We mould, press and assemble parts for garden machines on our own lines, and want a finished product to fill them: a wireless robotic lawn mower for small private gardens.
Owners want a mown lawn without burying a wire or putting up a base station.

1. Volume: 20,000 a year. Subassemblies must be built and tested on separate benches, then joined with hand tools.
2. Lawns up to 400 m², kept mown with at most four charges a week. The mower finds the lawn's edge itself; nothing is installed in the garden.
3. Cutting width at least 140 mm. Cutting height set by hand, without tools, from 25 mm or less to 50 mm or more, with the mower standing on its wheels.
4. Slopes up to 25 %, up, down and across.
5. 2.2 hours of mowing per charge from an 18 V battery, which the owner takes out without tools and charges indoors.
6. At most 520 mm long, 390 mm wide and 270 mm high, to pass garden gates and stand on a shed shelf. At most 7.5 kg, carried by one person.
7. It may run into a wall at full speed without damage. It notices hits on its front and front corners, and turns away.
8. A stop control on top, which works wherever the hand lands on it, with at most 20 N, and survives a 150 N blow of the palm.
9. Stop, lifting and tipping halt blades and wheels. A broken sensor lead must halt them too. The safety standard is IEC 60335-2-107.
10. It lives outdoors in sun, rain and wet clippings: IP24.
11. The owner changes the blades with one hand tool. A workshop can replace a drive without taking the rest apart.

---

## What the lawn asks for

A 160 mm cut at 0.32 m/s for 2.2 h sweeps 0.16 × 0.32 × 3,600 × 2.2 = 405 m². Four charges pass over a 400 m² lawn four times. A mower that turns at edges instead of following lanes would then miss about e⁻⁴ = 2 %, before time lost in turns.

I size for 6.8 kg (67 N), with the mass centre estimated 67 mm ahead of the rear axle and 114 mm high. On a 25 % climb with a rolling coefficient of 0.15, the wheels must push 67 × (0.243 + 0.146) = 26 N.

Other load cases are the whole weight on one wheel with 30 N sideways, the whole weight grounded on the cutter deck, 150 N on the bumper and 150 N on the stop control.

## Main choices

| Question | Chosen | Rejected, and why |
|---|---|---|
| Drive | Two rear wheels, one front caster | Front drive: the climb leaves 41 N on the driven wheels instead of 55 N, so they need a grip of 0.63 instead of 0.47 |
| Lawn's edge | Camera in the nose | Corrected satellite positioning needs a base station or a data link to one; grass feelers notice the edge only on reaching it |
| Cutter | Disc with three swinging blades | Rigid bar: a stone's blow goes into the motor shaft, while a 2.5 g blade swings back |
| Cutting height | Deck moves in the body | Raising the body lifts most of the 67 N; the deck weighs about 11 N |
| Wheel support | Separate axle in two bearings | Wheel on the gearbox shaft: 67 N at 40 mm plus 30 N at 102 mm puts 5.7 N m on the gearbox's bearing |

The camera looks 24° down from 164 mm. Its axis meets the ground about 350 mm ahead of the bumper, 1.1 s away. Two ultrasonic sensors, splayed 30°, watch for obstacles.

## Wheels that climb and steer

With 204 mm wheels the climb takes 26 × 0.102 / 2 = 1.3 N m each. The gearmotors are rated at 2 N m and peak at 4 N m, at 30 rpm. The weight holds the nose down with 4.1 N m against the 2.6 N m that both wheels take.

Each axle runs in two 15 × 28 × 7 bearings, 16 mm apart. The outer one sees (67 × 29.5 + 30 × 102) / 16 = 315 N, of a static rating near 2,200 N. The motor plate floats until its screws are tight, so the axle centres the gearbox.

The caster hangs on one bent 8 mm rod, which may drop 8 mm. A magnet on top reports lifting after 4 mm.

## A deck that rises level

Two 70 mm arms form a parallelogram and swing 33°, which moves the blades from 20 to 60 mm above ground. A dial on top turns a worm through 270° with five notches. The worm holds the upper arm by two prongs, 37 mm from the pivot.

Lifting the deck puts 11 × 70 / 37 = 21 N on the worm, about 0.2 N m at the dial with friction. Grounding the mower on its deck puts 67 × 70 / 37 = 127 N there. The linkage lives in a chassis tunnel, open below and closed above, so it needs no bellows.

The 50 W motor drives the disc directly at 3,000 rpm and 0.16 N m. It stands on a 1.5 mm steel guard, which also spreads its heat.

## Touch, stop and lift

At full speed the mower carries ½ × 6.8 × 0.32² = 0.35 J. Two springs, together 11 N rising to 20 N over 10 mm, absorb 0.15 J; the stops take the rest. Only the front pair of posts guides the bumper, so it also swings for corner hits.

The stop paddle hinges at its rear. Its springs ask about 3.5 N at the front edge and 14 N at the rear edge. Under a palm it lands on its nose and two heels, not on its hinge.

Stop, lift and tilt clear a hardware latch, and both wheel bridges and the blade bridge then short their windings. The outputs of the bumper's and caster's sensors only pull down, so a lost lead reads as a hit or a lift.

## Sun, rain and 20,000 sets

This volume pays for moulds. Walls get draft, and mould halves that shut on each other lean 3°.

| Pieces | Material | Process |
|---|---|---|
| Shell, hatch, bay, bumper, paddle, dial, trim | ASA, for sunlight | Injection moulding; slanted nose holes drilled |
| Chassis, wheels, motor cup | PP-GF30 | Injection moulding; caster bore reamed |
| Arms, blade disc, axle housings | PA6-GF30 | Injection moulding |
| Worm, battery latch | Acetal | Injection moulding |
| Battery case | PC-ABS V0 | Injection moulding, welded |
| Tyres, keymat | EPDM, silicone | Rubber moulding |
| Guard, motor plates, bumper keepers | Galvanised steel | Stamping |
| Blades | Stainless 420 | Stamping, hardening, grinding |
| Axles | Stainless 303 | Turning |
| Wheel hubs | Sintered steel | Sintering |
| Caster stem | Stainless 304 | Bending |
| Disc hub | Aluminium 6061 | Turning |

Shell and chassis shrink differently. The slots for the shell's screws and the forks round its bosses therefore point at the dial, which stays over its worm.

Gearmotors, blade motor, cells, camera, transducers, bearings, seals and screws are bought. Foam strips and O-rings seal the top, gutters lead rain past the battery, and two drains empty the tub.

## Leads and building order

The main board lies in the rear tub and the vision board in the nose. Signal leads run along the sides. The cutter's lead makes a loop in the tunnel that pays out the deck's 40 mm drop. Different kinds of lead have different plugs.

Cutter with lift, drives, caster, shell with controls and battery, and wheels are built on separate benches. Cutter, drives, caster and boards go into the chassis first. The shell follows with eight screws from below, then bumper, wheels and blade disc.

A plug on the motor itself could be reached only with the shell unscrewed and lifted. Each gearmotor therefore has a 60 mm lead of its own, and the main board's lead to it is 170 mm long. From the board's socket to the motor's hole it is 111 mm, so the plug between the two leads comes 170 − 111 = 59 mm out. To replace a drive, the workshop removes the wheel and axle housing, draws the motor out sideways and unplugs it. Each blade has one hex-socket screw.

## Check against the brief

| Need | Verdict |
|---|---|
| 1 Volume, benches | Benches: met by grouping. Volume: the lines' cycle times have to be worked out. Driving the four pivot pins and the worm's pin home inside the chassis by hand: to be tested. Not costed |
| 2 400 m², no installation | Nothing installed: met. Coverage and edge finding: to be tested |
| 3 Cut | Met: 160 mm wide, 20 to 60 mm high |
| 4 25 % slope | Torque met, 1.3 of the 1.65 N m that the controller's cap leaves each wheel; grip on wet grass, braking downhill and holding still to be tested. Tipping sideways: met, as the mass centre lies 95 mm inside the line from caster to wheel, good for 95 / 114 = 83 % |
| 5 2.2 h, 18 V | 72 Wh / 30 W = 2.4 h; the draw is to be tested. Tool-free removal: met. A bought 21 V lithium-ion charger, with a plug made to fit the pack's three terminals, comes in the box |
| 6 Size, mass | Size met: 469 × 350 × 239 mm. Mass: 6.8 kg is an estimate, only 9 % under the limit, and the dropping drives will add to it; to be summed and weighed |
| 7 Wall | Damage, and noticing front and corner hits: to be tested; one post alone would see 150 × 9.2 / 36 = 38 MPa |
| 8 Stop | Force met, 14 N at worst; 150 N blow to be tested |
| 9 Safety | Lost lift leads: met by the circuit. A lost stop lead isn't shown to halt it; its input must be pulled outside the 3.7 to 8.3 mT that let the mower run. A lost rain lead: missed, as it reads as dry; a resistor across the pins must tell the two apart. A lost bumper lead reads as a lasting hit, and a lost camera, ultrasonic, encoder, battery thermistor or blade Hall lead only as missing data; the controller stops on both: to be tested. So are stopping times and the standard. Lifting by the tail: missed. Only the tilt sensor notices it, and that must allow 25 % slopes, so the tail, 392 mm behind the caster, can rise 392 × 0.243 = 95 mm first from level ground, and twice that, 190 mm, when the mower faces up such a slope. Both drives, now bolted fast to the chassis, must be hung so that they drop when lifted, each with a sensor on the same latch; their travel and seals have to be worked out |
| 10 IP24 | To be tested |
| 11 Service | Blades: met. Drive: met, as its plug follows the motor out and the shell stays in place |

Weak spots:
- The camera needs daylight, so the controller ends the run when the picture gets too dark.
- The wheel caps stand 5 mm outside the bumper, whose ends must be widened to cover them. Nothing senses a hit from behind. The controller stops the blades before it reverses, which costs some mowing time.
- Full torque on both wheels, 8 N m, could lift the nose, so the controller ramps it and caps it at 3.3 N m, about midway between the climb's 2.6 and the 4.1 that hold the nose down. The 4.1 rests on an estimated mass centre, which must be measured first.
- There is no friction brake. Shorted windings slow the wheels but can't lock them, so if gear friction doesn't hold the mower on 25 %, the gearmotors need brakes.
- The body is built to shed splashes, not sealed.

The model that follows doesn't show the dropping drives, the pull on the stop input, the rain resistor or the wider bumper yet. Please don't release it until these are put right and everything still to be tested, the controller's duties included, has passed. The charger can be chosen meanwhile.

design.py (build123d, millimetres) builds the pieces and their assembly, and ends with product, the parts list, where each made piece names the folder of its shop programs. Its other words: bodies: what moves as one, the first standing still; joins: how the copies of a body hold; joints: a tree, each at 0 in the pose drawn; after: joints that move first; lifted: off the floor for this move; stops: copies that meet at the end of a range; loops: pins that close a linkage; couples: gears, screws, belts and cables; followers: pushed along until they touch; rolls: how it runs on the floor; springs: their two ends; cables: drawn only; order: each copy with the way it comes from, and how far; show: about six seconds of the product at work; along: threaded on before the wire is fixed; yearly: how many are made in a year; spec: the ratings, loads, sizes and flows of such a product; turn: leaves its place by turning; drives: what moves each axis. Part 1 of 4:

FILE: design.py
"""Cordless robotic mower. The rear axle lies along x at y = 0; the nose points to -y."""
import math
from bisect import bisect
from functools import cache
from itertools import accumulate

from build123d import *


DRAFT, FINE_DRAFT, SHUT_OFF = 1, 0.6, 3  # edges along which the mould's halves shut on each other lean most
CORNER_R, ROOT_R = 1.2, 0.7  # inside corners of mouldings: between walls, and at thin walls and ribs
UP, DOWN, FORE, AFT = (0, 0, 1), (0, 0, -1), (0, -1, 0), (0, 1, 0)
SIDES = (1, -1)
PIN_BORE, GLUE_PLAY, RIB_BITE = 2.92, 0.1, 0.2  # hole for 3 mm grooved pins, play round a glued magnet, crush at a rib's root
SMALL_MAGNET, LARGE_MAGNET = (6, 3), (10, 4)
PILOT = {2.9: 2.3, 3.5: 2.8, 4.2: 3.35}  # cored holes for thread-forming screws

# Skin: guide rows of its level sections (z, nose, tail, half width, widest at y, fullness ahead, fullness behind, taper)
SEAM, SEAM_GAP, SKIN_TOP, SHELL_WALL = 98, 1, 225, 3
SKIN_ROWS = [(SEAM + SEAM_GAP, -330, 128, 157, -167, 2.1, 7, 0.21), (133, -327, 126, 144, -172, 2.1, 7, 0.14), (165, -328, 117, 132, -168, 2.1, 7, 0.12),
             (191, -308, 106, 111, -132, 2, 6, 0.1), (212, -193, 92, 105, -55, 2, 6, 0.03), (224, -93, 64, 108, 0, 2, 5, 0), (SKIN_TOP, -56, 0, 36, -28, 2, 2.5, 0)]
SCOOP_X, SCOOP_LEAN = 116.5, 4  # flat of the wheel wells
SCOOP_FLARES = ((-69, 69), (40, 225))  # where the flat ends ahead and behind, and the radius it runs out with
NOTCH = [(-90, SEAM - 2), (-72, 141, 12), (52, 141, 12), (68, SEAM - 2)]  # the shell's edge round the drives
PILLARS = [(s * x, y) for x, y in ((92, -268), (118, -200), (103, -112), (88, 86)) for s in SIDES]  # shell screws
PILLAR_DROP, PILLAR_D, PILLAR_FLOOR, PILLAR_BOSS, PILLAR_SLOT = 23, 15, 3, 8.4, (6.2, 4.6)
PILLAR_FORKS, PILLAR_JAW = {-112: 12, 86: 4}, (6, 2.4)  # forks, by y and height, centre the shell's bosses

# Nose
SENSOR_AT, SENSOR_SPLAY, SENSOR_RISE = (67, -296, 159), 30, 18
SENSOR_FACE, SENSOR_SEAT, SENSOR_FLANGE, SENSOR_WALL, TRANSDUCER_D, TRANSDUCER_H = 22, 19, 1.2, 2.5, 14, 9
SENSOR_SWELL = (26, 50, 32)  # depth of the swelling round a port, how much it widens, and how far its middle drops
POD_AT, POD_RISE, POD_HEIGHT, POD_WALL = (0, -296, 170), 50, 21, 2.2
# Pod sections: height, half width, chin, crown, half width of the chin's facet, half width of the crown, bulge of the facets
POD_ROWS = [(-12, 29, -29, 29, 8, 13, 1), (5, 26.5, -24.1, 24, 11.5, 13, 0.8), (15, 23, -21.2, 18.5, 13.5, 14, 0.45), (POD_HEIGHT, 17.5, -19.5, 8, 14, 15, 0.1)]
POD_SCREWS, POD_SEAT, POD_LENS_HEIGHT, POD_PORT = ((-14, 8), (14, 8)), -6.5, 10.5, -5
LENS_D, WINDOW = 9, (16, 13, 1)
RAIN_Y, RAIN_PITCH, RAIN_SEAT = -219, 9, 198.5

# Top: the inlay's sections (inner edge x, y; outer edge x, y; crown; fullness; lean of the crown to the outer edge)
INLAY_ROWS = [(-50, -252, -47, -251, 0.4, 2, 0), (-58, -243, -47, -242, 2, 2, 0), (-66, -227, -53, -227, 2.6, 2, 0), (-70, -208, -54, -215, 3, 2, 0),
              (-62, -192, -49, -208, 3.2, 2, 0), (-40, -184, -33, -204, 3.6, 2, 0), (-13, -177, -3, -201, 4.2, 2, -0.1), (14, -167, 28, -194, 5, 2, -0.2),
              (32, -155, 56, -180, 5.5, 2, -0.3), (42, -139, 80, -152, 6, 2, -0.3), (44, -123, 93, -116, 6.5, 2, -0.35), (40, -107, 92, -76, 7, 2.2, -0.35),
              (31, -96, 82, -34, 7, 2.8, -0.2), (20, -90, 59, 3, 7, 3.6, 0), (7, -88, 23, 16, 7, 5, 0.3), (-8, -88, -14, 16, 7, 5, 0.35),
              (-26, -90, -44, 7, 7, 4, 0.15), (-44, -91, -64, -11, 5.5, 3, 0), (-58, -87, -74, -35, 3.5, 2.4, 0), (-68, -77, -76, -54, 1.5, 2, 0), (-73, -68, -74, -65, 0.2, 2, 0)]
INLAY_GAP, INLAY_EDGE, INLAY_WALL = 0.2, 1.1, 2.4
INLAY_SCREWS, INLAY_CUP = ((68, -62), (64, -128), (-59, -62), (0, -186), (-60, -208)), 6
CONSOLE_Y, CONSOLE, CONSOLE_TOP, CONSOLE_TILT, CONSOLE_FLOOR = -36, (48.5, 42), 231, 4, 217.5
CONSOLE_BOSS, CONSOLE_SCREWS, KEYMAT_SCREWS = 5.8, ((-40.5, -24.5), (40.5, -24.5)), ((-22, -8), (22, -8))  # the second pair draws the panel's frame onto the keymat
PADDLE_Y, PADDLE, PADDLE_TOP, PADDLE_TRAVEL, PADDLE_WALL = -31, (42.5, 41), 239, 4, 2
PADDLE_SEATS, PADDLE_MAGNET, PADDLE_LIP_W, PADDLE_REACH = ((-22, -46), (22, -46)), (0, -56), 1.7, 0.6  # the magnet's south pole looks down; reach: room for the swing
PADDLE_PIVOT_Y, PADDLE_ARM_X, TRUNNION_D, CRADLE_X = -17, (31.5, 34), 4, (34.4, 37)  # the paddle's hinge lies behind it, under the panel
PADDLE_HEEL_X, PADDLE_HEEL_Y = (37, 43), (-32.5, -30.5)  # two heels land on the console's floor together with the nose, so the hinge takes no blow
KEYMAT_WEB, KEY_HINGE, KEY_PLUNGER, KEY_GAP = 1.2, (1.2, 0.5), 6.5, 0.15  # hinge: width and thickness of the thin web round a key; gap: over its switch
KEYS, KEY, LAMPS, LAMP = ((-8.5, -6), (8.5, -6)), (12, 9), ((-24, -15), (24, -15)), (11, 5)
KEYPAD_Z, KEYPAD_SIZE, KEYPAD_Y, SWITCH_HEIGHT, KEYPAD_HOLES = 207, (60, 60), -30, 2.5, ((-18, -24), (18, -24), (-18, -54), (18, -54))
DIAL_Y, DIAL_D, DIAL_FLOOR, DIAL_TURN, DIAL_STEPS, DIAL_STEM = -124, 55, 212, 270, 4, 16
DIAL_BASE, DIAL_COLLAR = DIAL_FLOOR + 0.3, DIAL_FLOOR - 6.5  # the disc's underside, and that of the shell's collar round the stem
DETENT_R, PLUNGER, PLUNGER_BALL, PLUNGER_OUT = 17, (5, 6), 4, 0.7  # in a notch the ball stands out 0.7 of its 0.9
SPOUT_AT, SPOUT_D, SPOUT_Z = (0, -68), 6.4, (192, 197)  # the console drains into the cutter's tunnel: the spout's end and its socket's top

# Hatch, bay and pack
HATCH_HALF, HATCH_FRONT, HATCH_SILL, HATCH_PIVOT, HATCH_SWING, HATCH_ARM_X = 74, 57, 111, (36, 209), 80, (52.6, 58)
HATCH_DETENT, HATCH_PLUNGER_X, HATCH_PIN_SLOT = (0.75, 17), 52.5, (47.8, 52.8)  # a plunger's place across and along a gooseneck, and its mouth
HATCH_THROAT = 20.5  # from the pivot to the inside of a gooseneck's knee, which swings round the shell's edge
HATCH_TOP, RELIEF_Y, RELIEF_FLOOR, RELIEF_UNDER = 218.1, (17, 54), 218, 215
BAY_WALL, BAY_FRONT, BAY_BACK, BAY_TOP, RIM_LOW, RIM_HIGH, RIM_STEP, SHELF_END, SHELF_STEP = 2.3, 24, 58, 213, 62, 52, 179.5, 99, 141
HATCH_CORNER, RIM_TAB, RAIL, ROOF_END = 3.5, (87, 193), (45.5, 96, 146), 64  # tabs on the rim's steps: end and top; rails beside the pack: x, end and top
ROOF_GUTTER = (54.5, 59.5, BAY_TOP - 4)  # across the roof, under the hatch's seam: front, rear and floor
GUIDE, GUIDE_T, GUIDE_SCREWS = (48.5, 147, 204), 2.2, ((44.5, 199), (-44.5, 199))  # frame round the pack: half width, foot and top
BAY_LUGS, BAY_LUG_Z = ((-52, -20), (52, -20), (-85, 31), (85, 31)), 197
PACK_HALF, PACK_Y, PACK_Z, PACK_JOINT, PACK_WALL = 38, (-35, 79), (124, 195), 157, 2.5
LATCH_HALF, LATCH_FRONT, LATCH_LIFT, LATCH_LEDGE, LATCH_SPRING_Y, LATCH_SPRING_Z = 18, 66.3, 4, 137, 72.3, (136, 166)
LATCH_EAR, LATCH_GUIDE, LATCH_SLOT = (20.2, LATCH_FRONT + 1.8, LATCH_FRONT + 6.2), (22.4, LATCH_FRONT - 2.4), (LATCH_FRONT - 0.3, LATCH_FRONT + 7.1)  # the slot ends 1.9 behind the tooth
CELL_D, CELL_L, CELL_PITCH, CELLS_AT, CELL_RIB_X = 18.4, 65, 19, (0, 16, 145), 21.4  # ten wrapped 18650 cells in holders
CELL_HOLDER_X, CELL_STOP = (21, 27), (0.2, 4)  # the stops' play at their roots, and how far they reach up the holders
CELLS_TOP, CELL_PAD = CELLS_AT[2] + 2 * CELL_PITCH + 1.6, (56, 80, 2)  # over the protection board
TERMINAL_X, TERMINAL_Z, TAB = (-9, 0, 9), 133, (6.3, 0.8)  # DIN 46244 tabs
RECEPTACLE, TERMINAL_SCREW_X, TERMINAL_FLANGE, DOCK_Y = (30, 16, 18.5), 23, 2.2, PACK_Y[0] - 0.5 - BAY_WALL
BAY_SPRUE, SHELL_SPRUE, CHASSIS_SPRUE = (0, DOCK_Y, 165), (0, -24), (0, -88)

# Chassis
CHASSIS_WALL, LEDGE_Z, PAN_Z, TUB_Z, SKIRT_Z = 3.5, 93, 85, 70, 36
TUB_FRONT, TUB_SLOPE, PAN = -41, (22, 44), (90, -195)
CHEEK_X, CHEEK_WALL, CHEEK_Y, CHEEK_TOP = 109.5, 4, (-88, 66), 147
TUNNEL_WALL, TUNNEL_HALF, TUNNEL_Y, TUNNEL_ROOF, SLEEVE_Z, TUNNEL_GROMMET = 3, 48.2, (-182, -55), 186, (172, 193), (-30, -166)
BOARD_T, BOARD_CORNER = 1.6, 2
GRIP_HALF, GRIP_Y, GRIP_DEPTH = 45, (90, 112), 20  # finger pocket under the tail
MAIN_AT, MAIN_SIZE, MAIN_HOLES = (0, 83, 63), (150, 64), ((-70, -27), (70, -27), (-70, 27), (70, 27), (0, -27))
DRAINS, DRAIN_D, CABLE_FORKS, CABLE_FORK_Z, CABLE_D = ((58, 111), (-58, 111)), 4, ((86, -52), (-86, -52)), 130, 4.5
GROMMET_HOLE = 16  # passes the blade motor's plugs
VISION_AT, VISION_SIZE, VISION_HOLES = (0, -221, 107), (120, 60), ((-55, -25), (55, -25), (-55, 25), (55, 25))
MAIN_PLUGS = {"supply": (0, -15), "left": (24, -22), "right": (-24, -22), "link": (52, -22), "keypad": (52, -11), "cutter": (-52, -22), "cutter halls": (-40, -24)}
VISION_PLUGS = {"link": (24, 24), "rain": (-24, 24), "camera": (0, -24), "left sonar": (54, -8), "right sonar": (-54, -8),
                "hall 1": (34, -24), "hall 2": (-34, -24), "hall 3": (18, -24), "hall 4": (-18, -24)}
KEYPAD_PLUG, HALL_PLUG = (25, -10), (8.5, 0)
HALL_SIZE, HALL_SENSOR, HALL_PEG = (26, 16), -10.5, 5  # sensor and peg hole from the screw

# Bumper
BUMPER_LINE = [(0, -339), (47, -335.5), (71, -330), (93, -321), (115, -302), (138, -273), (155, -233), (165, -182), (169, -146), (170, -114)]
BUMPER_Z, BUMPER_BAND, BUMPER_WALL, BUMPER_TRAVEL, COMB_HALF, COMB_PITCH, COMB_DEPTH = (52, 89), 70, 4, 10, 93, 23.3, 15
BUMPER_POSTS, BUMPER_TAB_Z = [(s * x, y) for x, y in ((41, -303), (126, -230)) for s in SIDES], (81.8, 85.8)
POST_D, BUMPER_YAW = 7, 2.2
KEEPER_OUTLINE, KEEPER_T = [(34, -310, 4), (70, -304, 20), (104, -286, 20), (126, -256, 20), (138, -222, 5), (34, -222, 6)], 3
BUMPER_SPRING_X, BUMPER_SPRING_Y, BUMPER_SENSOR = 57, (-316, -286), (74, -292)
BUMPER_MAGNETS = [(s * BUMPER_SENSOR[0], BUMPER_SENSOR[1] + y) for s in SIDES for y in (3.2, -8.3)]  # of each pair the rear one has its north pole up, the front one its south

# Drive wheels; lengths along the axle count from the gearbox's face on the cheek
AXLE_Z, WHEEL_X, WHEEL_W, TREAD_R, LUG_R, LUGS, RIM_R, CAP_R = 102, 130, 39, 92, 102, 15, 87, 82
WEB_Z, HUB_Z, HOOK_R, CAP_RISE, CAP_WALL = (23.5, 27), (21, 33), 76, 3, 2.2
HUB_HEX, HUB_COLLAR, HUB_PLAY, WHEEL_WASHER, WHEEL_SPRUE = 22, 30, 0.12, (5.3, 30, 1.5), (26, 0, WHEEL_W - CAP_WALL)
RIM_TOP, BARB_Z, BARB_R = WHEEL_W - 3, 34.4, RIM_R + 1.1  # the tyre snaps over a barb on the rim
SWOOSH_SLANT = 25
SWOOSH = [(-90, 16, 31, 0.2), (-60, -15, 24, 2), (-30, -35, 17.5, 3.1), (0, -46, 15.5, 3.3), (30, -49, 20, 3.3), (60, -40, 30.5, 2.4), (90, -2, 45, 0.3)]  # place along it, lower edge, upper edge, height
GEARBOX_D, GEARBOX_L, CAN_L, ENCODER_L, GEAR_BOSS, GEAR_PCD, GEAR_SHAFT, GEAR_SHAFT_L = 36, 39.5, 50, 10, 20, 28, 8, 20
PLATE, PLATE_CORNER, PLATE_T, BOLT_PITCH, DRIVE_BOSS = 54, 7, 2, 40, (8.4, 5.5)
AXLE_KEY, DISC_KEY = (2, 14, 1.2, 1, 12), (2, 8, 1.2, 1, 10.5)  # DIN 6885 A: width, length, depth in shaft and hub, middle from the motor's face
AXLE_D, AXLE_COLLAR, AXLE_SEAT_D, AXLE_FLATS, AXLE_START, AXLE_SHOULDER, AXLE_END = 15.01, 18, 12, 9, 5, 41.5, 53  # bearing seats 15 k6
AXLE_THREAD, CIRCLIP_GROOVE = 13, (14.3, 1.1)  # DIN 471
KEYWAY_RELIEF = (10.4, 2)  # diameter and width of the groove that the axle's blind keyway runs out into
BEARINGS_AT, CIRCLIP_AT, SEAL_AT, HOUSING_FLANGE = (7, 23), 30.1, 33, (6, 9)
BEARING_6902, BEARING_688, SEAL = (15, 19.2, 28, 7), (8, 10.6, 16, 5), (15, 30, 7)

# Caster
CASTER_Y, CASTER_R, CASTER_W, CASTER_EDGE = -264, 35, 44, 15
TRAIL, STEM_D, STEM_BEND, STEM_ARM_Z, STEM_OFFSET, STEM_TOP, STEM_END, CASTER_DROP = 11, 8, 12, 77, 30, 164, 16, 8
STEM_Y, TOWER_Z, BUSH_SEAT, COLLAR, CASTER_BEARING, LIFT_SENSOR = CASTER_Y - TRAIL, (98.5, 142), 10, (16, 8), 4, (12.5, 30)  # seats 10 H7; a sensor's radius and angle; the lift magnet's north pole looks down

# Cutter; the deck's pieces count their heights from the blades' underside
CUT_HEIGHT, CUT_D, BLADE, BLADE_CIRCLE, BLADE_HOLE, BLADE_BEVEL = (20, 60), 160, (35, 18, 0.6), 108, 5.3, 20
ARM_L, ARM_Y, ARM_Z, ARM_NOSE, NOSE_R, FORK, ARM_X, EAR_X = 70, -64, (106, 157.5), 37, 3, (3.5, 5.5), (35.3, 39, 43, 47.2), (31, 35)
PIN_D, PIN_L, PIN_HEAD, PIN_KNURL, PIN_HOLE, PIN_SEAT = 5, 12.5, (8, 1.6), (-11.8, -8.4), 5.2, 4.95
DISC_D, HUB_D, HUB_PCD, HUB_FLANGE, HUB_TOP, GUARD_Z, INSERT = 125, 36, 24, (9, 16), 18, 21, (5.6, 7, 8)  # the insert's hole, length and head
GUARD, GUARD_T, GUARD_BEND, GUARD_FOOT, GUARD_CORNER, GUARD_COMB = (92, 85), 1.5, 1.5, -3, 4, (6, 28, 9, 14)  # comb: slots, pitch, width, depth
CUP_R, CUP_TOP, CUP_SCREWS, CUP_PEGS, CUP_CHIMNEY = 25.4, 76, 32, 32.7, (0, -35)
CUTTER_D, CUTTER_L, CUTTER_PCD, CUTTER_BOSS, CUTTER_SHOULDER, CUTTER_SHAFT_L, MOTOR_FACE = 42, 44, 30, 16, 10, 16, GUARD_Z + GUARD_T
WORM_R, WORM_HUB, WORM_THREAD, WORM_TOP, WORM_SHAFT, WORM_FIN, WORM_PIN_Z, WORM_KEY = 28, 17, 3, 171.5, 12, 5.5, 195.5, (10, 8, 200, 211)

# Springs: wire, outer diameter, active coils, free length, fitted length
PADDLE_SPRING = (0.7, 9.5, 7, 26, PADDLE_TOP - PADDLE_WALL - CONSOLE_FLOOR)
BUMPER_SPRING = (0.6, 6, 16, 42, BUMPER_SPRING_Y[1] - BUMPER_SPRING_Y[0])
LATCH_SPRING = (0.5, 6, 14, 40, LATCH_SPRING_Z[1] - LATCH_SPRING_Z[0])

RECEPTACLE_Y = PACK_Y[0] + PACK_WALL + 0.6
PADDLE_FOOT = CONSOLE_FLOOR + PADDLE_TRAVEL
PADDLE_LIP = PADDLE_FOOT + 2
PADDLE_NOSE = PADDLE_Y - PADDLE[1] - PADDLE_LIP_W - PADDLE_REACH
PADDLE_SWING = math.degrees(math.asin(PADDLE_TRAVEL / (PADDLE_PIVOT_Y - PADDLE_NOSE)))
BLADE_SEAT = BLADE[2] + 0.4
LIFT = CUT_HEIGHT[1] - CUT_HEIGHT[0]
ARM_ANGLE = math.degrees(math.asin(LIFT / 2 / ARM_L))
DECK_Y = ARM_Y - ARM_L * math.cos(math.radians(ARM_ANGLE))
EAR_PINS = [z + LIFT / 2 - CUT_HEIGHT[1] for z in ARM_Z]


def tan(degrees):
    return math.tan(math.radians(degrees))


def polar(r, degrees):
    return r * math.cos(math.radians(degrees)), r * math.sin(math.radians(degrees))


def peg(at, way, length, d, draft=DRAFT):
    """A round boss or core pin: d across at its root, and tapering by the draft."""
    plane = Plane(at, z_dir=way)
    return Solid.make_cone(d / 2, d / 2 - length * tan(draft), length, plane) if draft else Solid.make_cylinder(d / 2, length, plane)


def pilot(at, way, depth, screw):
    """The cored hole for a thread-forming screw, with its lead-in."""
    mouth = Solid.make_cone(PILOT[screw] / 2 + 0.4, PILOT[screw] / 2 - 0.1, 0.6, Plane(at, z_dir=way))
    return peg(at, way, depth, PILOT[screw], 0.55).fuse(mouth)


def ribbed_seat(at, way, depth, d, bite=RIB_BITE):
    """A drafted bore whose eight crush ribs grip a bearing d across."""
    plane = Plane(at, z_dir=way)
    crush_rib = turned([(0, 0.2), (0.4, 0.2), (0.8 - (depth - 0.9) * tan(0.55), 0.9), (0.8 + tan(0.55), depth + 1), (0, depth + 1)])
    ribs = [crush_rib.moved(plane.location * Pos(*polar(d / 2 + 0.8 - bite, a))) for a in range(0, 360, 45)]
    return peg(at, way, depth, d + 0.55, FINE_DRAFT).cut(*ribs)


def contour(corners, level, inset, axis):
    """A closed outline through corners (u, v, radius), drawn in by inset, on a plane across that axis."""
    place = {"z": lambda p: (p.X, p.Y, level), "x": lambda p: (level, p.X, p.Y), "y": lambda p: (p.X, level, p.Y)}[axis]
    points, edges, bends = [Vector(c[0], c[1]) for c in corners], [], []
    hand = math.copysign(1, sum(a.cross(b).Z for a, b in zip(points, points[1:] + points[:1])))
    for k, p in enumerate(points):
        a, b = (p - points[k - 1]).normalized(), (points[(k + 1) % len(points)] - p).normalized()
        turn = math.atan2(a.cross(b).Z, a.dot(b))
        p += Vector(-a.Y - b.Y, a.X + b.X) * (hand * inset / (1 + a.dot(b)))
        r = corners[k][2] - inset * math.copysign(1, turn * hand) if len(corners[k]) > 2 and corners[k][2] else 0
        run = r * math.tan(abs(turn) / 2)
        bends.append((p - a * run, p + (b - a).normalized() * (r / math.cos(turn / 2) - r), p + b * run, r))
    for (start, middle, end, r), following in zip(bends, bends[1:] + bends[:1]):
        if r:
            edges.append(Edge.make_three_point_arc(place(start), place(middle), place(end)))
        edges.append(Edge.make_line(place(end), place(following[0])))
    return Wire(edges)


def prism(corners, start, end, draft=DRAFT, axis="z"):
    """That outline at start, drafted toward end. Along x the corners are (y, z); along y they are (x, z)."""
    first, last = contour(corners, start, 0, axis), contour(corners, end, abs(end - start) * tan(draft), axis)
    return Solid.make_loft([first, last], True) if draft else Solid.extrude(Face(first), last.center() - first.center())


def slab(u0, u1, v0, v1, start, end, r=0, draft=DRAFT, axis="z"):
    return prism([(u0, v0, r), (u1, v0, r), (u1, v1, r), (u0, v1, r)], start, end, draft, axis)


def rib(a, b, start, end, t=2, draft=FINE_DRAFT):
    """A rib along z from a to b in plan, t thick at its root."""
    side = Vector(a[1] - b[1], b[0] - a[0]).normalized() * (t / 2)
    return prism([tuple(Vector(*p) + side * s)[:2] for p, s in ((a, 1), (b, 1), (b, -1), (a, -1))], start, end, draft)


def mirrored(half):
    """A whole outline from the corners of its +x half."""
    return [*half, *((-c[0], *c[1:]) for c in reversed(half))]


def oval(y, half_axes, start, end, draft=DRAFT, grow=0):
    rims = [Wire(Edge.make_ellipse(half_axes[0] + g, half_axes[1] + g, Plane((0, y, z)))) for z, g in ((start, grow), (end, grow - abs(end - start) * tan(draft)))]
    return Solid.make_loft(rims, True)


def hexagon(across):
    return [polar(across / math.sqrt(3), a) for a in range(0, 360, 60)]


def turned(profile):
    """A solid of revolution about z from its corners (r, z, radius)."""
    return Solid.revolve(Face(contour(profile, 0, 0, "y")), 360, Axis.Z)


def inside_corners(part, longer=0):
    """The edges over that length at which two faces of a moulding meet in a sharp inside corner."""
    sides = {}
    for face in part.faces():
        for edge in face.edges():
            sides.setdefault(edge, []).append((face.normal_at(edge @ 0.5), edge % 0.5))
    return ShapeList(edge for edge, ((normal, way), *others) in sides.items() if edge.length > longer and any(normal.cross(other).dot(way) < -0.5 for other, _ in others))


def dished(well, r=ROOT_R):
    """A well's hollow, rounded where its wall meets its floor."""
    return well.fillet(r, well.edges().group_by(Axis.Z)[0])


def fair(rows, steps):
    """More rows, on a smooth curve through the given ones."""
    ends = [[2 * a - b for a, b in zip(*pair)] for pair in (rows[:2], rows[:-3:-1])]
    padded, out = [ends[0], *rows, ends[1]], []
    for four in zip(padded, padded[1:], padded[2:], padded[3:]):
        for t in (k / steps for k in range(steps)):
            out.append([b + t * (c - a + t * (2 * a - 5 * b + 4 * c - d + t * (3 * (b - c) + d - a))) / 2 for a, b, c, d in zip(*four)])
    return [*out, rows[-1]]


def spline(points, tangents=None):
    return Edge.make_spline(points, tangents, parameters=list(range(len(points))), scale=False)


def strip(top, bottom):
    """A closed section between two curves."""
    return Wire([spline(top), Edge.make_line(top[-1], bottom[-1]), spline(bottom[::-1]), Edge.make_line(bottom[0], top[0])])


# ---------------------------------------------------------------- the skin

def skin_row(t):
    rows = SKIN_ROWS
    while len(rows) > 1:
        rows = [[u + (v - u) * t for u, v in zip(a, b)] for a, b in zip(rows, rows[1:])]
    return rows[0]


def scooped(x, y, z):
    """A half width, blended into the wheel well."""
    (front, front_r), (rear, rear_r) = SCOOP_FLARES
    well = SCOOP_X - (z - SEAM) * tan(SCOOP_LEAN) + max(front - y, 0) ** 2 / (2 * front_r) + max(y - rear, 0) ** 2 / (2 * rear_r)
    return x / (1 + (x / well) ** 50) ** (1 / 50)


def skin_z(x, y):
    """The skin's height over a point of the plan."""
    low, high = 0, 1
    for _ in range(30):
        z, nose, tail, half, widest, ahead, behind, taper = skin_row(t := (low + high) / 2)
        s, n, cut = ((widest - y) / (widest - nose), ahead, 0) if y < widest else ((y - widest) / (tail - widest), behind, taper)
        low, high = (t, high) if s < 1 and abs(x) <= scooped(half * (1 - s ** n) ** (1 / n) * (1 - cut * s * s), y, z) else (low, t)
    return z


@cache
def skin_ring(t, count=56):
    """Evenly spaced points on the +x half of a level section, from nose to tail."""
    z, nose, tail, half, widest, ahead, behind, taper = skin_row(t)
    fine = []
    for k in range(1201):
        across, along = polar(1, -90 + k * 0.15)
        n, end, cut = (ahead, widest - nose, 0) if along < 0 else (behind, tail - widest, taper)
        r = (abs(across) ** n + abs(along) ** n) ** (-1 / n)
        y = widest + end * r * along
        fine.append(Vector(scooped(half * r * abs(across) * (1 - cut * (r * along) ** 2), y, z), y, z))
    run = [0, *accumulate((b - a).length for a, b in zip(fine, fine[1:]))]
    spots = [(bisect(run, s := run[-1] * k / count) - 1, s) for k in range(1, count)]
    return [fine[0], *(fine[i] + (fine[i + 1] - fine[i]) * ((s - run[i]) / (run[i + 1] - run[i])) for i, s in spots), fine[-1]]


def ways_along(points):
    return [Vector(1, 0), *((b - a).normalized() for a, b in zip(points, points[2:])), Vector(-1, 0)]


def closed(points):
    """The whole outline from its +x half."""
    first, last = Vector((points[1] - points[0]).length, 0), Vector(-(points[-1] - points[-2]).length, 0)
    return Wire([spline(points, [first, last]), spline([Vector(-p.X, p.Y, p.Z) for p in points[::-1]], [last, first])])


@cache
def skin(depth=0):
    """The mower's body above the seam as one solid, or what lies that depth inside it."""
    rings = []
    for t in (k / 22 for k in range(23)):
        points, above = skin_ring(t), skin_ring(t + 0.001)
        normals = [way.cross(q - p).normalized() for p, q, way in zip(points, above, ways_along(points))]
        if t in (0, 1):  # the first and last sections stay level
            normals = [Vector(0, 0, 1) if t else Vector(n.X, n.Y) / (1 - n.Z ** 2) for n in normals]
        rings.append(closed([p - n * depth for p, n in zip(points, normals)]))
    return Solid.make_loft(rings)


def plan(z, inset=0):
    """The outline at the seam, drawn in by inset, at height z."""
    points = skin_ring(0)
    return closed([Vector(p.X - way.Y * inset, p.Y + way.X * inset, z) for p, way in zip(points, ways_along(points))])


def sensor_plane(side):
    across, up = polar(1, SENSOR_RISE)
    ahead, out = polar(across, SENSOR_SPLAY)
    return Plane((side * SENSOR_AT[0], *SENSOR_AT[1:]), z_dir=(side * out, -ahead, up))


POD_PLANE = Plane(POD_AT, x_dir=(1, 0, 0), z_dir=(0, -polar(1, POD_RISE)[0], polar(1, POD_RISE)[1]))
CHIN = Vector(0, POD_ROWS[-1][2] - POD_ROWS[0][2], POD_HEIGHT - POD_ROWS[0][0]).normalized()
POD_LENS = Plane(Vector(0, POD_ROWS[-1][2], POD_HEIGHT) - CHIN * (POD_HEIGHT - POD_LENS_HEIGHT), x_dir=(1, 0, 0), z_dir=(0, -CHIN.Z, CHIN.Y))
LENS_PLANE = Plane(POD_PLANE.location * POD_LENS.location)
PANEL_PLANE = Plane((0, CONSOLE_Y, CONSOLE_TOP), x_dir=(1, 0, 0), z_dir=(0, -tan(CONSOLE_TILT), 1))


def pillar_top(x, y):
    return round(skin_z(x, y)) - PILLAR_DROP


def inlay_seat(x, y):
    return round(skin_z(x, y)) - INLAY_CUP


# ---------------------------------------------------------------- shell and what it carries

def sensor_cone(side, wall=0):
    (depth, widening, drop), plane, r = SENSOR_SWELL, sensor_plane(side).offset(-SENSOR_FLANGE - wall), SENSOR_FACE / 2 + 1.5 - wall / 2
    down = plane.y_dir * math.copysign(drop, -plane.y_dir.Z)
    rims = [Wire.make_circle(radius, Plane(at, x_dir=down, z_dir=plane.z_dir)) for radius, at in ((r, plane.origin), (r + widening, plane.offset(-depth).origin + down))]
    return Solid.make_loft(rims, True) & slab(-150, 150, -340, -200, SEAM + 20 - wall, SKIN_TOP, 0, 0)


def nose_holes():
    """Mouth, way, depth and diameter of the slanted holes: the two sonar ports, the camera's lead and the pod's screws."""
    holes = [(plane.offset(-SENSOR_FLANGE).origin, -plane.z_dir, 9, SENSOR_SEAT) for plane in map(sensor_plane, SIDES)]
    return holes + [(POD_PLANE.from_local_coords((u, v, 2)), -POD_PLANE.z_dir, 14, d) for u, v, d in ((0, POD_PORT, SENSOR_SEAT), *((*p, 3.2) for p in POD_SCREWS))]


def paddle_cradle(side):
    """A fork on the console's floor for one of the paddle's trunnions."""
    y, r = PADDLE_PIVOT_Y, TRUNNION_D / 2 + 0.05
    notch = [(y - r - 0.5, PADDLE_FOOT + 2), (y - r - 0.03, PADDLE_FOOT + 0.9), (y - r, PADDLE_FOOT - r, r - 0.1), (y + r, PADDLE_FOOT - r, r - 0.1), (y + r + 0.03, PADDLE_FOOT + 0.9), (y + r + 0.5, PADDLE_FOOT + 2)]
    return slab(side * CRADLE_X[0], side * CRADLE_X[1], y - 4, y + 4, CONSOLE_FLOOR, PADDLE_FOOT + 1.6).cut(prism(notch, side * 30, side * 40, 0, "x"))


def hatch_opening():
    half = HATCH_HALF + 0.5
    rear_view = mirrored([(half, HATCH_SILL, HATCH_CORNER), (half + (230 - HATCH_SILL) * tan(FINE_DRAFT), 230)])
    return prism(rear_view, RELIEF_Y[1] - 5, 140, 0, "y") & slab(-90, 90, RELIEF_Y[1], 150, HATCH_SILL - 1, 231, 0, -FINE_DRAFT)


@cache
def shell_hollows():
    """Wells, openings and holes that are formed from outside."""
    dial_at = (0, DIAL_Y, DIAL_FLOOR)
    cuts = [dished(oval(CONSOLE_Y, CONSOLE, CONSOLE_FLOOR, 230, -DRAFT, 0.1)).cut(
                peg((*SHELL_SPRUE, CONSOLE_FLOOR), UP, SKIN_TOP - CONSOLE_FLOOR, 4.4),  # post under the panel, where the sprue enters
                *(peg((*p, CONSOLE_FLOOR), UP, 2.5, 7.4).cut(peg((*p, CONSOLE_FLOOR), UP, 2.5, 4, -DRAFT)) for p in PADDLE_SEATS), *map(paddle_cradle, SIDES)),
            dished(peg(dial_at, UP, 12, DIAL_D + 1.5, -28)), peg(dial_at, DOWN, 2.4, DIAL_STEM + 3.3, 0), peg(dial_at, DOWN, 11, DIAL_STEM + 0.7, FINE_DRAFT),
            peg((*SPOUT_AT, CONSOLE_FLOOR), DOWN, CONSOLE_FLOOR - SPOUT_Z[0] + 1, SPOUT_D - 2.6, 0.55),  # drain
            hatch_opening(),
            dished(slab(-HATCH_HALF, HATCH_HALF, RELIEF_Y[0], RELIEF_Y[1] + 8, RELIEF_FLOOR, 230, 3, -10)),
            slab(-RAIN_PITCH, RAIN_PITCH, RAIN_Y - 4.2, RAIN_Y + 4.2, RAIN_SEAT, RAIN_SEAT + 5, 4, -10)]
    cuts += [peg((s * RAIN_PITCH / 2, RAIN_Y, RAIN_SEAT), DOWN, 4, 3.2, 0) for s in SIDES]
    cuts += [peg((*p, CONSOLE_FLOOR), DOWN, 4, d, 0) for places, d in ((LAMPS, 4), (CONSOLE_SCREWS + KEYMAT_SCREWS, 3.2)) for p in places]
    cuts += [slab(x - KEY[0] / 2 - 1, x + KEY[0] / 2 + 1, y - KEY[1] / 2 - 1, y + KEY[1] / 2 + 1, CONSOLE_FLOOR, CONSOLE_FLOOR - 4, 2.5, 0) for x, y in KEYS]  # the keymat spans these
    for x, y in INLAY_SCREWS:
        cuts += [peg((x, y, inlay_seat(x, y)), UP, 10, 7, -2), peg((x, y, inlay_seat(x, y)), DOWN, 4, 3.2, 0)]
    for k in range(2 * DIAL_STEPS + 1):  # ticks round the dial: long ones at the notches
        inner, outer = (Vector(0, DIAL_Y) + Vector(*polar(r, -90 + k * DIAL_TURN / DIAL_STEPS / 2)) for r in (35.5, 38.5 if k % 2 else 40.5))
        z = skin_z(*tuple((inner + outer) / 2)[:2])
        cuts.append(rib(tuple(inner)[:2], tuple(outer)[:2], z - 0.7, z + 2, 1, -3))
    cuts += [peg(Vector(*dial_at) + Vector(*polar(DETENT_R, 90 + k * DIAL_TURN / DIAL_STEPS)), DOWN, 0.7, 2.4, 45) for k in range(DIAL_STEPS + 1)]  # the detent's notches
    return cuts + [peg(plane.offset(-SENSOR_FLANGE).origin, plane.z_dir, 4, SENSOR_FACE + 0.6, -30) for plane in map(sensor_plane, SIDES)]


def pod_pads():
    """Seats for the pod's screws, square to them."""
    above = slab(-40, 40, -40, 40, POD_SEAT, 10, 0, 0).moved(POD_PLANE.location)
    return [peg(POD_PLANE.from_local_coords((u, v, POD_SEAT)) - Vector(0, 0, 8), UP, 22, 10, -DRAFT) & above for u, v in POD_SCREWS]


@cache
def shell_outside():
    with BuildPart() as outside:
        add(skin())
        add([sensor_cone(s) for s in SIDES])
        add(shell_hollows(), mode=Mode.SUBTRACT)
    return outside.part


@cache
def shell_room():
    with BuildPart() as room:
        add(skin(SHELL_WALL))
        add([sensor_cone(s, SENSOR_WALL) for s in SIDES])
        # Floors of the console, the dial's well, the hatch's relief and the rain pins' recess
        add([oval(CONSOLE_Y, CONSOLE, RELIEF_UNDER, 227, -DRAFT, 2.5), peg((0, DIAL_Y, DIAL_FLOOR - 2.5), UP, 14, DIAL_D + 4.5, -28)], mode=Mode.SUBTRACT)
        fillet(room.edges(Select.NEW), CORNER_R)
        add([peg((0, DIAL_Y, DIAL_COLLAR), UP, 5, DIAL_STEM + 7, -DRAFT), peg((*SPOUT_AT, SPOUT_Z[0]), UP, RELIEF_UNDER - SPOUT_Z[0] + 1, SPOUT_D, -FINE_DRAFT),
             slab(-HATCH_HALF - 2.5, HATCH_HALF + 2.5, RELIEF_Y[0] - 2.3, RELIEF_Y[1] + 1, RELIEF_UNDER, 226, 5, -10),
             slab(-RAIN_PITCH - 2, RAIN_PITCH + 2, RAIN_Y - 6.2, RAIN_Y + 6.2, RAIN_SEAT - 2.5, RAIN_SEAT + 4, 6, -10)], mode=Mode.SUBTRACT)
        # Screw bosses
        bosses = [((x, y, pillar_top(x, y)), PILLAR_BOSS, 4.2, PILLAR_DROP - 5) for x, y in PILLARS]
        bosses += [((x, y, BAY_LUG_Z + 3), 7, 3.5, skin_z(x, y) - BAY_LUG_Z - 7) for x, y in BAY_LUGS]
        bosses += [((x, y, KEYPAD_Z + BOARD_T), 6, 2.9, 7.2) for x, y in KEYPAD_HOLES]
        add([peg(at, UP, depth + 9, d, -FINE_DRAFT).cut(pilot(at, UP, depth, screw)) for at, d, screw, depth in bosses], mode=Mode.SUBTRACT)
        add([peg((x, y, inlay_seat(x, y) - 2.2), UP, 10, 11, -2) for x, y in INLAY_SCREWS] + pod_pads(), mode=Mode.SUBTRACT)
        y, z = HATCH_PIVOT  # keepers that close the slots of the hatch's pins
        add([slab(s * (HATCH_PIN_SLOT[0] + 0.3), s * RIM_HIGH, y - 1.5, y + 1.5, RELIEF_UNDER + 0.5, z + 1.6) for s in SIDES], mode=Mode.SUBTRACT)
        add([prism(NOTCH, s * 100, s * 180, 0, "x") for s in SIDES])
    return room.part


@cache
def shell_moulding():
    return shell_outside().cut(shell_room())


def make_shell():
    with BuildPart() as shell:
        add(shell_moulding())
        add([peg(*hole, 0) for hole in nose_holes()], mode=Mode.SUBTRACT)
    return shell.part


@cache
def inlay_body(under=None, trim=0):
    """The comma on the shell's back; with under, what lies below that share of its wall."""
    sections, rows = [], fair(INLAY_ROWS, 3)
    for x0, y0, x1, y1, crown, fullness, lean in rows[1:-1] if trim else rows:
        top, bottom = [], []
        for s in ((1 - math.cos(math.pi * k / 10)) / 4 + k / 20 for k in range(11)):
            s = trim + s * (1 - 2 * trim)
            x, y, swell = x0 + (x1 - x0) * s, y0 + (y1 - y0) * s, (1 - abs(2 * s - 1) ** fullness) * (1 + lean * (2 * s - 1))
            base = skin_z(x, y) + INLAY_GAP
            high, low = base + INLAY_EDGE + crown * swell, base + max(crown - INLAY_WALL + INLAY_EDGE, crown / 3) * swell
            top.append(Vector(x, y, low + (high - low) * under if under else high))
            bottom.append(Vector(x, y, base - 12 if under else low))
        sections.append(strip(top, bottom))
    return Solid.make_loft(sections)


@cache
def inlay_boss_height(x, y):
    """From a boss's seat up into the inlay's wall."""
    return min(p.Z for p, _ in inlay_body().find_intersection_points(Axis((x, y, 0), UP))) + 1 - inlay_seat(x, y)


def make_top_inlay():
    with BuildPart() as inlay:
        add(inlay_body())
        add(oval(CONSOLE_Y, CONSOLE, CONSOLE_FLOOR, 240, -DRAFT, 0.1), mode=Mode.SUBTRACT)
        bosses = [((x, y, inlay_seat(x, y)), inlay_boss_height(x, y)) for x, y in INLAY_SCREWS]
        add([peg(seat, UP, height + 3, 5.8, -FINE_DRAFT) & inlay_core() for seat, height in bosses])
        add([pilot(seat, UP, height - 0.6, 2.9) for seat, height in bosses], mode=Mode.SUBTRACT)
    return inlay.part


@cache
def inlay_core():
    return inlay_body(0.5, 0.03)


def paddle_shape(grow, start, end, draft=DRAFT, reach=0):
    """The paddle's half oval, grown by that much at start, and by reach more in front."""
    return oval(PADDLE_Y, (PADDLE[0], PADDLE[1] + reach), start, end, draft, grow) & slab(-60, 60, -90, PADDLE_Y + grow, start, end, 0, draft)


def above_panel(depth=0):
    return Solid.make_box(140, 140, 30, Plane(PANEL_PLANE.from_local_coords((-70, -70, -depth)), x_dir=PANEL_PLANE.x_dir, z_dir=PANEL_PLANE.z_dir))


def key_columns(grow, start, end, draft):
    return [slab(x - w / 2 - grow, x + w / 2 + grow, y - d / 2 - grow, y + d / 2 + grow, start, end, 1.6 + grow, draft) for places, (w, d) in ((KEYS, KEY), (LAMPS, LAMP)) for x, y in places]


def make_console_panel():
    with BuildPart() as panel:
        add([oval(CONSOLE_Y, CONSOLE, PADDLE_LIP, end, DRAFT, -0.05) for end in (CONSOLE_FLOOR, 240)])
        chamfer(panel.edges().group_by(Axis.Z)[0], 0.5)  # clears the radius in the shell's well
        add(oval(CONSOLE_Y, CONSOLE, CONSOLE_FLOOR, 240, DRAFT, -1.8).cut(above_panel(2.2)), mode=Mode.SUBTRACT)
        add(paddle_shape(2, PADDLE_LIP, 235, -FINE_DRAFT, PADDLE_REACH))  # collar over the paddle's lip
        fillet(inside_corners(panel.part).filter_by_position(Axis.Z, PADDLE_LIP, CONSOLE_TOP), 0.5)  # as much as the groove between wall and collar takes
        add([slab(s * CRADLE_X[0], s * CRADLE_X[1], PADDLE_PIVOT_Y - 2.5, PADDLE_PIVOT_Y + 2.5, 235, PADDLE_FOOT + TRUNNION_D / 2 + 0.05, 0, FINE_DRAFT) for s in SIDES])  # caps over its trunnions
        add([peg((*p, CONSOLE_FLOOR), UP, 15, CONSOLE_BOSS, -draft) for places, draft in ((CONSOLE_SCREWS, FINE_DRAFT), (KEYMAT_SCREWS, DRAFT)) for p in places])
        frame = CONSOLE_FLOOR + 0.8 * KEYMAT_WEB
        add(slab(-17.1, 17.1, -13.1, 1.1, frame, 235, 4, -FINE_DRAFT).cut(slab(-15.9, 15.9, -11.9, -0.1, frame, 235, 2.8, FINE_DRAFT)))  # squeezes the keymat by a fifth all round the keys
        add([above_panel(), paddle_shape(0.45, PADDLE_LIP, 240, DRAFT, PADDLE_REACH), *key_columns(0.15, CONSOLE_TOP - 2, 240, 0)], mode=Mode.SUBTRACT)
        add(slab(-60, 60, -90, PADDLE_Y + 2.5, CONSOLE_FLOOR - 1, PADDLE_LIP, 0, 3), mode=Mode.SUBTRACT)  # room for the paddle's lip
        add([slab(s * (PADDLE_ARM_X[0] - 0.5), s * (PADDLE_ARM_X[1] + 0.5), PADDLE_Y - 1, PADDLE_Y + 3, PADDLE_FOOT, PADDLE_FOOT + 5.4) for s in SIDES], mode=Mode.SUBTRACT)  # and for its arms
        add([pilot((*p, CONSOLE_FLOOR), UP, depth, 2.9) for places, depth in ((CONSOLE_SCREWS, 11), (KEYMAT_SCREWS, 13)) for p in places], mode=Mode.SUBTRACT)
    return panel.part


def make_stop_paddle():
    foot, ceiling, (inner, outer) = PADDLE_FOOT, PADDLE_TOP - PADDLE_WALL, PADDLE_ARM_X
    with BuildPart() as paddle:
        add(paddle_shape(0.1, foot, PADDLE_TOP))
        chamfer(paddle.faces().sort_by(Axis.Z)[-1].edges(), 0.8)
        add(paddle_shape(PADDLE_LIP_W, foot, PADDLE_LIP, DRAFT, PADDLE_REACH))  # lip under the panel
        add([slab(s * inner, s * outer, PADDLE_Y - 1, PADDLE_PIVOT_Y + 1, foot, foot + 5) for s in SIDES])  # arms
        add([peg((s * (inner + 0.3), PADDLE_PIVOT_Y, foot), (s, 0, 0), CRADLE_X[1] - inner, TRUNNION_D, 0) for s in SIDES])  # trunnions
        sole = Plane((0, PADDLE_NOSE, foot), z_dir=(0, tan(PADDLE_SWING), 1))  # lies on the console's floor when the paddle is down
        add([slab(s * PADDLE_HEEL_X[0], s * PADDLE_HEEL_X[1], *PADDLE_HEEL_Y, foot, CONSOLE_FLOOR).split(sole) for s in SIDES])  # heels
        add(paddle_shape(-PADDLE_WALL, foot, ceiling), mode=Mode.SUBTRACT)
        add(peg((*PADDLE_MAGNET, ceiling), DOWN, ceiling - foot, 9.4, FINE_DRAFT))
        fillet(inside_corners(paddle.part).filter_by_position(Axis.Z, foot + 6, PADDLE_TOP), PADDLE_WALL / 2)
        add([peg((*p, ceiling), DOWN, ceiling - foot - 2, 7.4, FINE_DRAFT) for p in PADDLE_SEATS])  # the springs seat round their roots
        add([peg((*p, foot + 2), UP, ceiling - foot - 2, 4.6, 0.5) for p in PADDLE_SEATS], mode=Mode.SUBTRACT)
        add([peg((*PADDLE_MAGNET, foot), UP, SMALL_MAGNET[1], SMALL_MAGNET[0] + GLUE_PLAY, 0), peg((*PADDLE_MAGNET, foot), UP, ceiling - foot, 4.8, 0.5)], mode=Mode.SUBTRACT)
    return paddle.part


def make_keymat():
    with BuildPart() as mat:
        add(slab(-30.5, 30.5, -20, 2, CONSOLE_FLOOR, CONSOLE_FLOOR + KEYMAT_WEB, 3, 0) & oval(CONSOLE_Y, CONSOLE, CONSOLE_FLOOR, 220, 0, -2.4))  # web
        add(key_columns(KEY_HINGE[0], CONSOLE_FLOOR + KEY_HINGE[1], 220, 0)[:len(KEYS)], mode=Mode.SUBTRACT)  # the keys' hinges
        add([peg((*p, CONSOLE_FLOOR), UP, KEYMAT_WEB, CONSOLE_BOSS + 0.6, 0) for p in KEYMAT_SCREWS], mode=Mode.SUBTRACT)
        add(key_columns(0, CONSOLE_FLOOR + KEY_HINGE[1], 240, FINE_DRAFT))
        add(above_panel(-0.7), mode=Mode.SUBTRACT)
        add([peg((*p, CONSOLE_FLOOR), DOWN, CONSOLE_FLOOR - KEYPAD_Z - BOARD_T - SWITCH_HEIGHT - KEY_GAP, KEY_PLUNGER, 5) for p in KEYS])  # plungers
        add([peg((*p, CONSOLE_FLOOR), DOWN, 6, 4.5, 3) for p in LAMPS])  # light guides that plug their holes
    return mat.part


def d_section(d, flat, start, end):
    """A slightly tapered shaft end with a flat."""
    return peg((0, 0, start), UP, end - start, d, FINE_DRAFT) & slab(-d, d, -d, flat - d / 2, start, end, 0, FINE_DRAFT)


def dial_grip(wall=0):
    """The pointer's bar: narrow and low in front, wide behind."""
    bar = prism([(-4.6 + wall, -25 + wall, 4 - wall), (4.6 - wall, -25 + wall, 4 - wall), (9.5 - wall, 25 - wall, 7 - wall), (-9.5 + wall, 25 - wall, 7 - wall)], 1 - wall, 18, 3)
    return bar & prism([(-30, -3), (30, -3), (30, 14 - wall), (12, 16 - wall, 40), (-30, 12.5 - wall)], -15, 15, 0, "x")


def make_height_dial():
    """Its origin is the middle of the disc's underside."""
    d, flat, start, end = WORM_KEY
    base, foot = DIAL_BASE, start + 0.6  # the gap to the worm's shoulder takes up the heights of shell and chassis
    with BuildPart() as dial:
        add(dial_grip())
        fillet([e for e in dial.edges() if e.position_at(0).Z > 9 and e.position_at(1).Z > 9], 1.5)
        add(turned([(0, 0), (DIAL_D / 2, 0), (DIAL_D / 2 - 0.1, 2.4, 1), (0, 2.4)]))
        add(dial_grip(2).cut(peg((0, 0, -5), UP, 25, DIAL_STEM - 0.1, -DRAFT)), mode=Mode.SUBTRACT)  # cored from below
        add([peg((0, 0, 0), DOWN, base - foot, DIAL_STEM, 0.5), peg((0, DETENT_R, 0), UP, 14.3, PLUNGER[0] + 3, -FINE_DRAFT)])
        add([peg((0, DETENT_R, 0), UP, PLUNGER[1], PLUNGER[0] - 0.08, 0), peg((0, DETENT_R, 0), UP, 13, PLUNGER[0] - 1)], mode=Mode.SUBTRACT)
        add([d_section(d - 0.06, flat - 0.06, start - base, end - base + 0.5), peg((0, 0, foot - base), UP, 0.8, d + 1, 40), peg((0, -1.1, end - base), UP, 13.1, 7.2, DRAFT)], mode=Mode.SUBTRACT)
    return dial.part

def pod_body(wall=0):
    rings = []
    for w, half, chin, crown, chin_half, crown_half, bulge in POD_ROWS:
        w, half, chin, crown = min(w, POD_HEIGHT - wall), half - 1.15 * wall, chin + 1.05 * wall, crown - 1.15 * wall + 2 * wall * (w == POD_HEIGHT)
        middle, quarter = (chin + crown) / 2, (crown - chin) * 0.21
        corners = [Vector(x, y, w) for x, y in mirrored([(chin_half - wall / 2, chin), (half - 2.5 * bulge, middle - quarter), (half - 2.5 * bulge, middle + quarter), (crown_half - wall / 2, crown - 2.5 * bulge)])]
        facets = [Edge.make_three_point_arc(a, (a + b) / 2 + Vector(b.Y - a.Y, a.X - b.X) * (0.1 * bulge), b) for a, b in zip(corners, corners[1:])]
        rings.append(Wire([*facets, Edge.make_line(corners[-1], corners[0])]))
    return Solid.make_loft(rings[:-1]).fuse(Solid.make_loft(rings[-2:], True))


def pod_window():
    """The glass's seat and the lens's hole, as a slide along y forms them."""
    (w, h, t), middle = WINDOW, POD_LENS.offset(-WINDOW[2]).origin
    high = h / 2 * CHIN.Z + 0.1
    before_seat = slab(-20, 20, -20, 20, -t, 10, 0, 0).moved(POD_LENS.location)
    return [slab(-w / 2 - 0.1, w / 2 + 0.1, middle.Z - high, middle.Z + high + 0.3, middle.Y + 3, -30, 2, -FINE_DRAFT, "y") & before_seat, peg(middle + Vector(0, 4, -0.2), FORE, 9, LENS_D + 0.3, -FINE_DRAFT)]


@cache
def under_pod(gap):
    return skin(-gap).moved(POD_PLANE.location.inverse())


@cache
def pod_blank():
    """The pod before it is trimmed to the shell."""
    seats = [(u, v, POD_SEAT + 3) for u, v in POD_SCREWS]
    with BuildPart() as pod:
        add(pod_body())
        add(prism([(-18.5, POD_HEIGHT), (-21.5, POD_HEIGHT), (-21.7, POD_HEIGHT - 2), (-18.5, POD_HEIGHT - 3.1)], -13, 13, 0, "x"))  # peak over the window
        add([pod_body(POD_WALL), *pod_window()], mode=Mode.SUBTRACT)
        add([peg(p, UP, 30, 5.8, -FINE_DRAFT) & pod_body(POD_WALL / 2) for p in seats])
        add([pilot(p, UP, 17, 2.9) for p in seats], mode=Mode.SUBTRACT)
    return pod.part


def make_camera_pod():
    """Its axis is z."""
    with BuildPart() as pod:
        add(pod_blank())
        add(under_pod(0.1), mode=Mode.SUBTRACT)
    return pod.part


def make_sensor_sleeve():
    """Its origin is the middle of its face."""
    seat, bore, depth, grip = SENSOR_SEAT / 2, TRANSDUCER_D / 2 - 0.2, TRANSDUCER_H, SENSOR_FLANGE + SENSOR_WALL
    with BuildPart() as sleeve:
        with BuildSketch(Plane.XZ):
            Polygon((bore, 0), (SENSOR_FACE / 2, 0), (SENSOR_FACE / 2, -SENSOR_FLANGE), (seat + 0.2, -SENSOR_FLANGE), (seat + 0.2, -grip), (seat + 0.8, -grip - 0.2), (seat - 0.4, -7), (seat - 0.6, -depth - 1.5),
                    (bore - 2, -depth - 1.5), (bore - 2, -depth), (bore, -depth), align=None)
        revolve(axis=Axis.Z)
    return sleeve.part


def hatch_wedge():
    top = HATCH_HALF + (230 - HATCH_SILL) * tan(FINE_DRAFT)
    return prism(mirrored([(HATCH_HALF + 0.1, HATCH_SILL, HATCH_CORNER), (top + 0.1, 230)]), 135, HATCH_FRONT, 0.55, "y")


def hatch_notch():
    return prism(mirrored([(22, HATCH_SILL - 3), (20, HATCH_SILL + 4, 2)]), 135, 124.5, DRAFT, "y")


def hatch_arm_taper(side, outer):
    """In plan an arm thins toward its pivot."""
    inner = HATCH_ARM_X[0]
    return prism([(side * (inner + 0.5), 16), (side * (outer - 0.5), 16), (side * (outer + 0.5), 116), (side * (inner - 0.5), 116)], 160, 225, 0)


def hatch_detent(opened=0):
    """Where the goosenecks' plungers stand, as (y, z), with the hatch opened so many degrees."""
    across, along = HATCH_DETENT
    return tuple(Vector(*HATCH_PIVOT) + Vector(along, across).rotate(Axis.Z, opened - HATCH_SWING))[:2]


def hatch_arm(side):
    """A gooseneck from the pivot to the lid; the back of its first leg meets the shell when the hatch is open."""
    y, z = HATCH_PIVOT
    back, down = Vector(*polar(1, 90 - HATCH_SWING)), Vector(*polar(1, -HATCH_SWING))
    leg = [tuple(Vector(y, z) + back * a + down * b)[:2] for a, b in ((-4.5, 26), (-4.5, -4.5), (4, -4.5), (RELIEF_UNDER - z, 0), (RELIEF_UNDER - z, HATCH_THROAT))]
    corners = [(*leg[0], 3), (*leg[1], 4), (*leg[2], 2), leg[3], (*leg[4], 2.2), (61.4, 193, 3), (62, 206), (HATCH_FRONT - 0.4, 210), (HATCH_FRONT - 0.4, 220), (110, 220), (110, 180.5),
               (96, 180.7), (87, 191, 20), (72, 202, 2), (69, 181, 4)]
    holes = [peg((side * 50, *at), (side, 0, 0), 10, d, 0) for at, d in ((HATCH_PIVOT, PIN_BORE), (hatch_detent(), PLUNGER[0] + GLUE_PLAY))]
    return (prism(corners, side * 51, side * 60, FINE_DRAFT, "x") & hatch_arm_taper(side, HATCH_ARM_X[1]) & skin(1)).cut(*holes)


@cache
def hatch_outside():
    return (skin() & hatch_wedge()).cut(hatch_notch())  # for a finger


@cache
def hatch_room():
    flange = slab(-80, 80, 0, 140, 100, 176, 0, 0).cut(prism(mirrored([(HATCH_HALF - 2.2, HATCH_SILL - 3), (HATCH_HALF - 1.5, 180)]), HATCH_FRONT - 1, 135, 0.55, "y"))
    lip = [slab(a, b, HATCH_SILL - 3, HATCH_SILL + 2.4, 135, end, 0, 0.55, "y") for a, b, end in ((3 - RIM_LOW, RIM_LOW - 3, 112), (RIM_LOW + 1.5, 80, 117), (-80, -RIM_LOW - 1.5, 117))]  # slit for the bay's rim
    notch = prism(mirrored([(24.2, HATCH_SILL - 3), (22, HATCH_SILL + 6.4, 4)]), 135, 122, DRAFT, "y")
    return skin(SHELL_WALL).cut(flange.cut(skin().moved(Pos(0, -11, 0))), *lip, notch)


def make_hatch():
    with BuildPart() as hatch:
        add(hatch_outside())
        add(hatch_room(), mode=Mode.SUBTRACT)
        fillet(inside_corners(hatch.part, 5).filter_by_position(Axis.Y, HATCH_FRONT, 124), ROOT_R)  # the roots of flanges and lip
        add([hatch_arm(s) for s in SIDES])
        fillet([e for e in inside_corners(hatch.part, 6) if (e @ 0.5).Z > RIM_STEP], CORNER_R)  # the goosenecks' roots
        add(slab(-5, 5, HATCH_TOP - 2, HATCH_TOP, HATCH_FRONT + 1.5, HATCH_FRONT - 0.6, 0, 0, "y"))  # flat for the gate
    return hatch.part


def rim_section(inset):
    return mirrored([(RIM_LOW - inset, HATCH_SILL - BAY_WALL + inset), (RIM_LOW - inset, RIM_STEP - inset), (RIM_HIGH - inset, RIM_STEP - inset), (RIM_HIGH - inset, BAY_TOP - inset)])


def pocket_section(grow):
    half, low, high = PACK_HALF + 0.3 + grow, PACK_Z[0] - 0.4 - grow, PACK_Z[1] + 0.5 + grow
    return mirrored([(half, low, 1 + grow), (half, high, 7 + grow)])


def roof_gutter(wall=0):
    """It leads the rain from the hatch's seam to both sides, past the pack; with wall, what lies that far outside it."""
    (front, rear, floor), half = ROOF_GUTTER, HATCH_PIN_SLOT[1]
    if wall:
        return prism([(front - wall, BAY_TOP), (front - wall, floor - wall + 0.1, CORNER_R + 1), (BAY_BACK - 1, floor - wall), (rear + wall, floor - wall + 0.1, CORNER_R + 1), (rear + wall, BAY_TOP)], -half, half, 0, "x")
    return prism([(front - 0.1, BAY_TOP + 1), (front, floor, CORNER_R), (rear, floor, CORNER_R), (rear + 0.1, BAY_TOP + 1)], -half, half, 0, "x")


def bay_hollows():
    """What is formed from the rear: chamber, the pack's pocket and the gutters."""
    shelf, step_x, (tab_end, tab_top) = PACK_Z[0] - 1, PACK_HALF + 1.6, RIM_TAB
    shelf_plate = prism(mirrored([(step_x + BAY_WALL + 0.4, shelf - BAY_WALL - 0.6, CORNER_R + BAY_WALL + 1), (step_x + BAY_WALL + 0.4, SHELF_STEP - BAY_WALL - 0.3), (65, SHELF_STEP - BAY_WALL - 0.3), (65, SHELF_STEP + 0.3),
                                  (step_x - 1, SHELF_STEP + 0.3), (step_x - 1, shelf + 0.3, 3)]), BAY_BACK - 1, SHELF_END, 0.5, "y")
    chamber = prism(rim_section(BAY_WALL + 0.2), BAY_BACK, 135, -0.5, "y").cut(shelf_plate, roof_gutter(BAY_WALL))
    pocket = prism(pocket_section(0), DOCK_Y + BAY_WALL, SHELF_END + 1, -0.5, "y")
    gutters = [prism([(s * x, z) for x, z in ((RIM_LOW + 0.7, HATCH_SILL + 0.6), (HATCH_HALF + 1.2, HATCH_SILL + 0.6), (HATCH_HALF + 1.2, 220), (RIM_HIGH + 0.3, 220), (RIM_HIGH + 0.3, RIM_STEP + 0.7), (RIM_LOW + 0.7, RIM_STEP + 0.7))],
                     BAY_FRONT + BAY_WALL, 135, -0.5, "y") for s in SIDES]
    tabs = [slab(s * (RIM_LOW - BAY_WALL - 0.6), s * (RIM_LOW + 0.7), RIM_STEP - 2, tab_top, BAY_FRONT + BAY_WALL, tab_end, 0, 0.5, "y") for s in SIDES]  # they leave the goosenecks room
    return [chamber.fuse(pocket), *(gutter.cut(tab) for gutter, tab in zip(gutters, tabs))]


def bay_rails():
    """Two runners under the pack, and two rails beside it."""
    x, end, top = RAIL
    runners = [prism([(s * 25.4, DOCK_Y + 1), (s * 28.6, DOCK_Y + 1), (s * 27.5, PACK_Y[1]), (s * 26.5, PACK_Y[1])], PACK_Z[0] - 2, PACK_Z[0], 0) for s in SIDES]
    return runners + [prism([(BAY_BACK - 1, SHELF_STEP - 1), (end, SHELF_STEP - 1), (end - 1, top - 0.3, 4), (BAY_BACK - 1, top)], s * 40, s * 55, 0, "x")
                      & slab(s * x, s * (x + BAY_WALL), SHELF_STEP - 2, top + 1, BAY_BACK - 1, end, 0, 0.55, "y") for s in SIDES]


def bay_grooves():
    """The plungers drop into these and hold the hatch open."""
    y, z = hatch_detent(HATCH_SWING)
    return [prism([(s * (RIM_HIGH + u), z + v) for u, v in ((0.6, -1.9), (-0.55, -0.4), (-0.55, 0.4), (0.6, 1.9))], y - 3, 90, -0.5, "y") for s in SIDES]
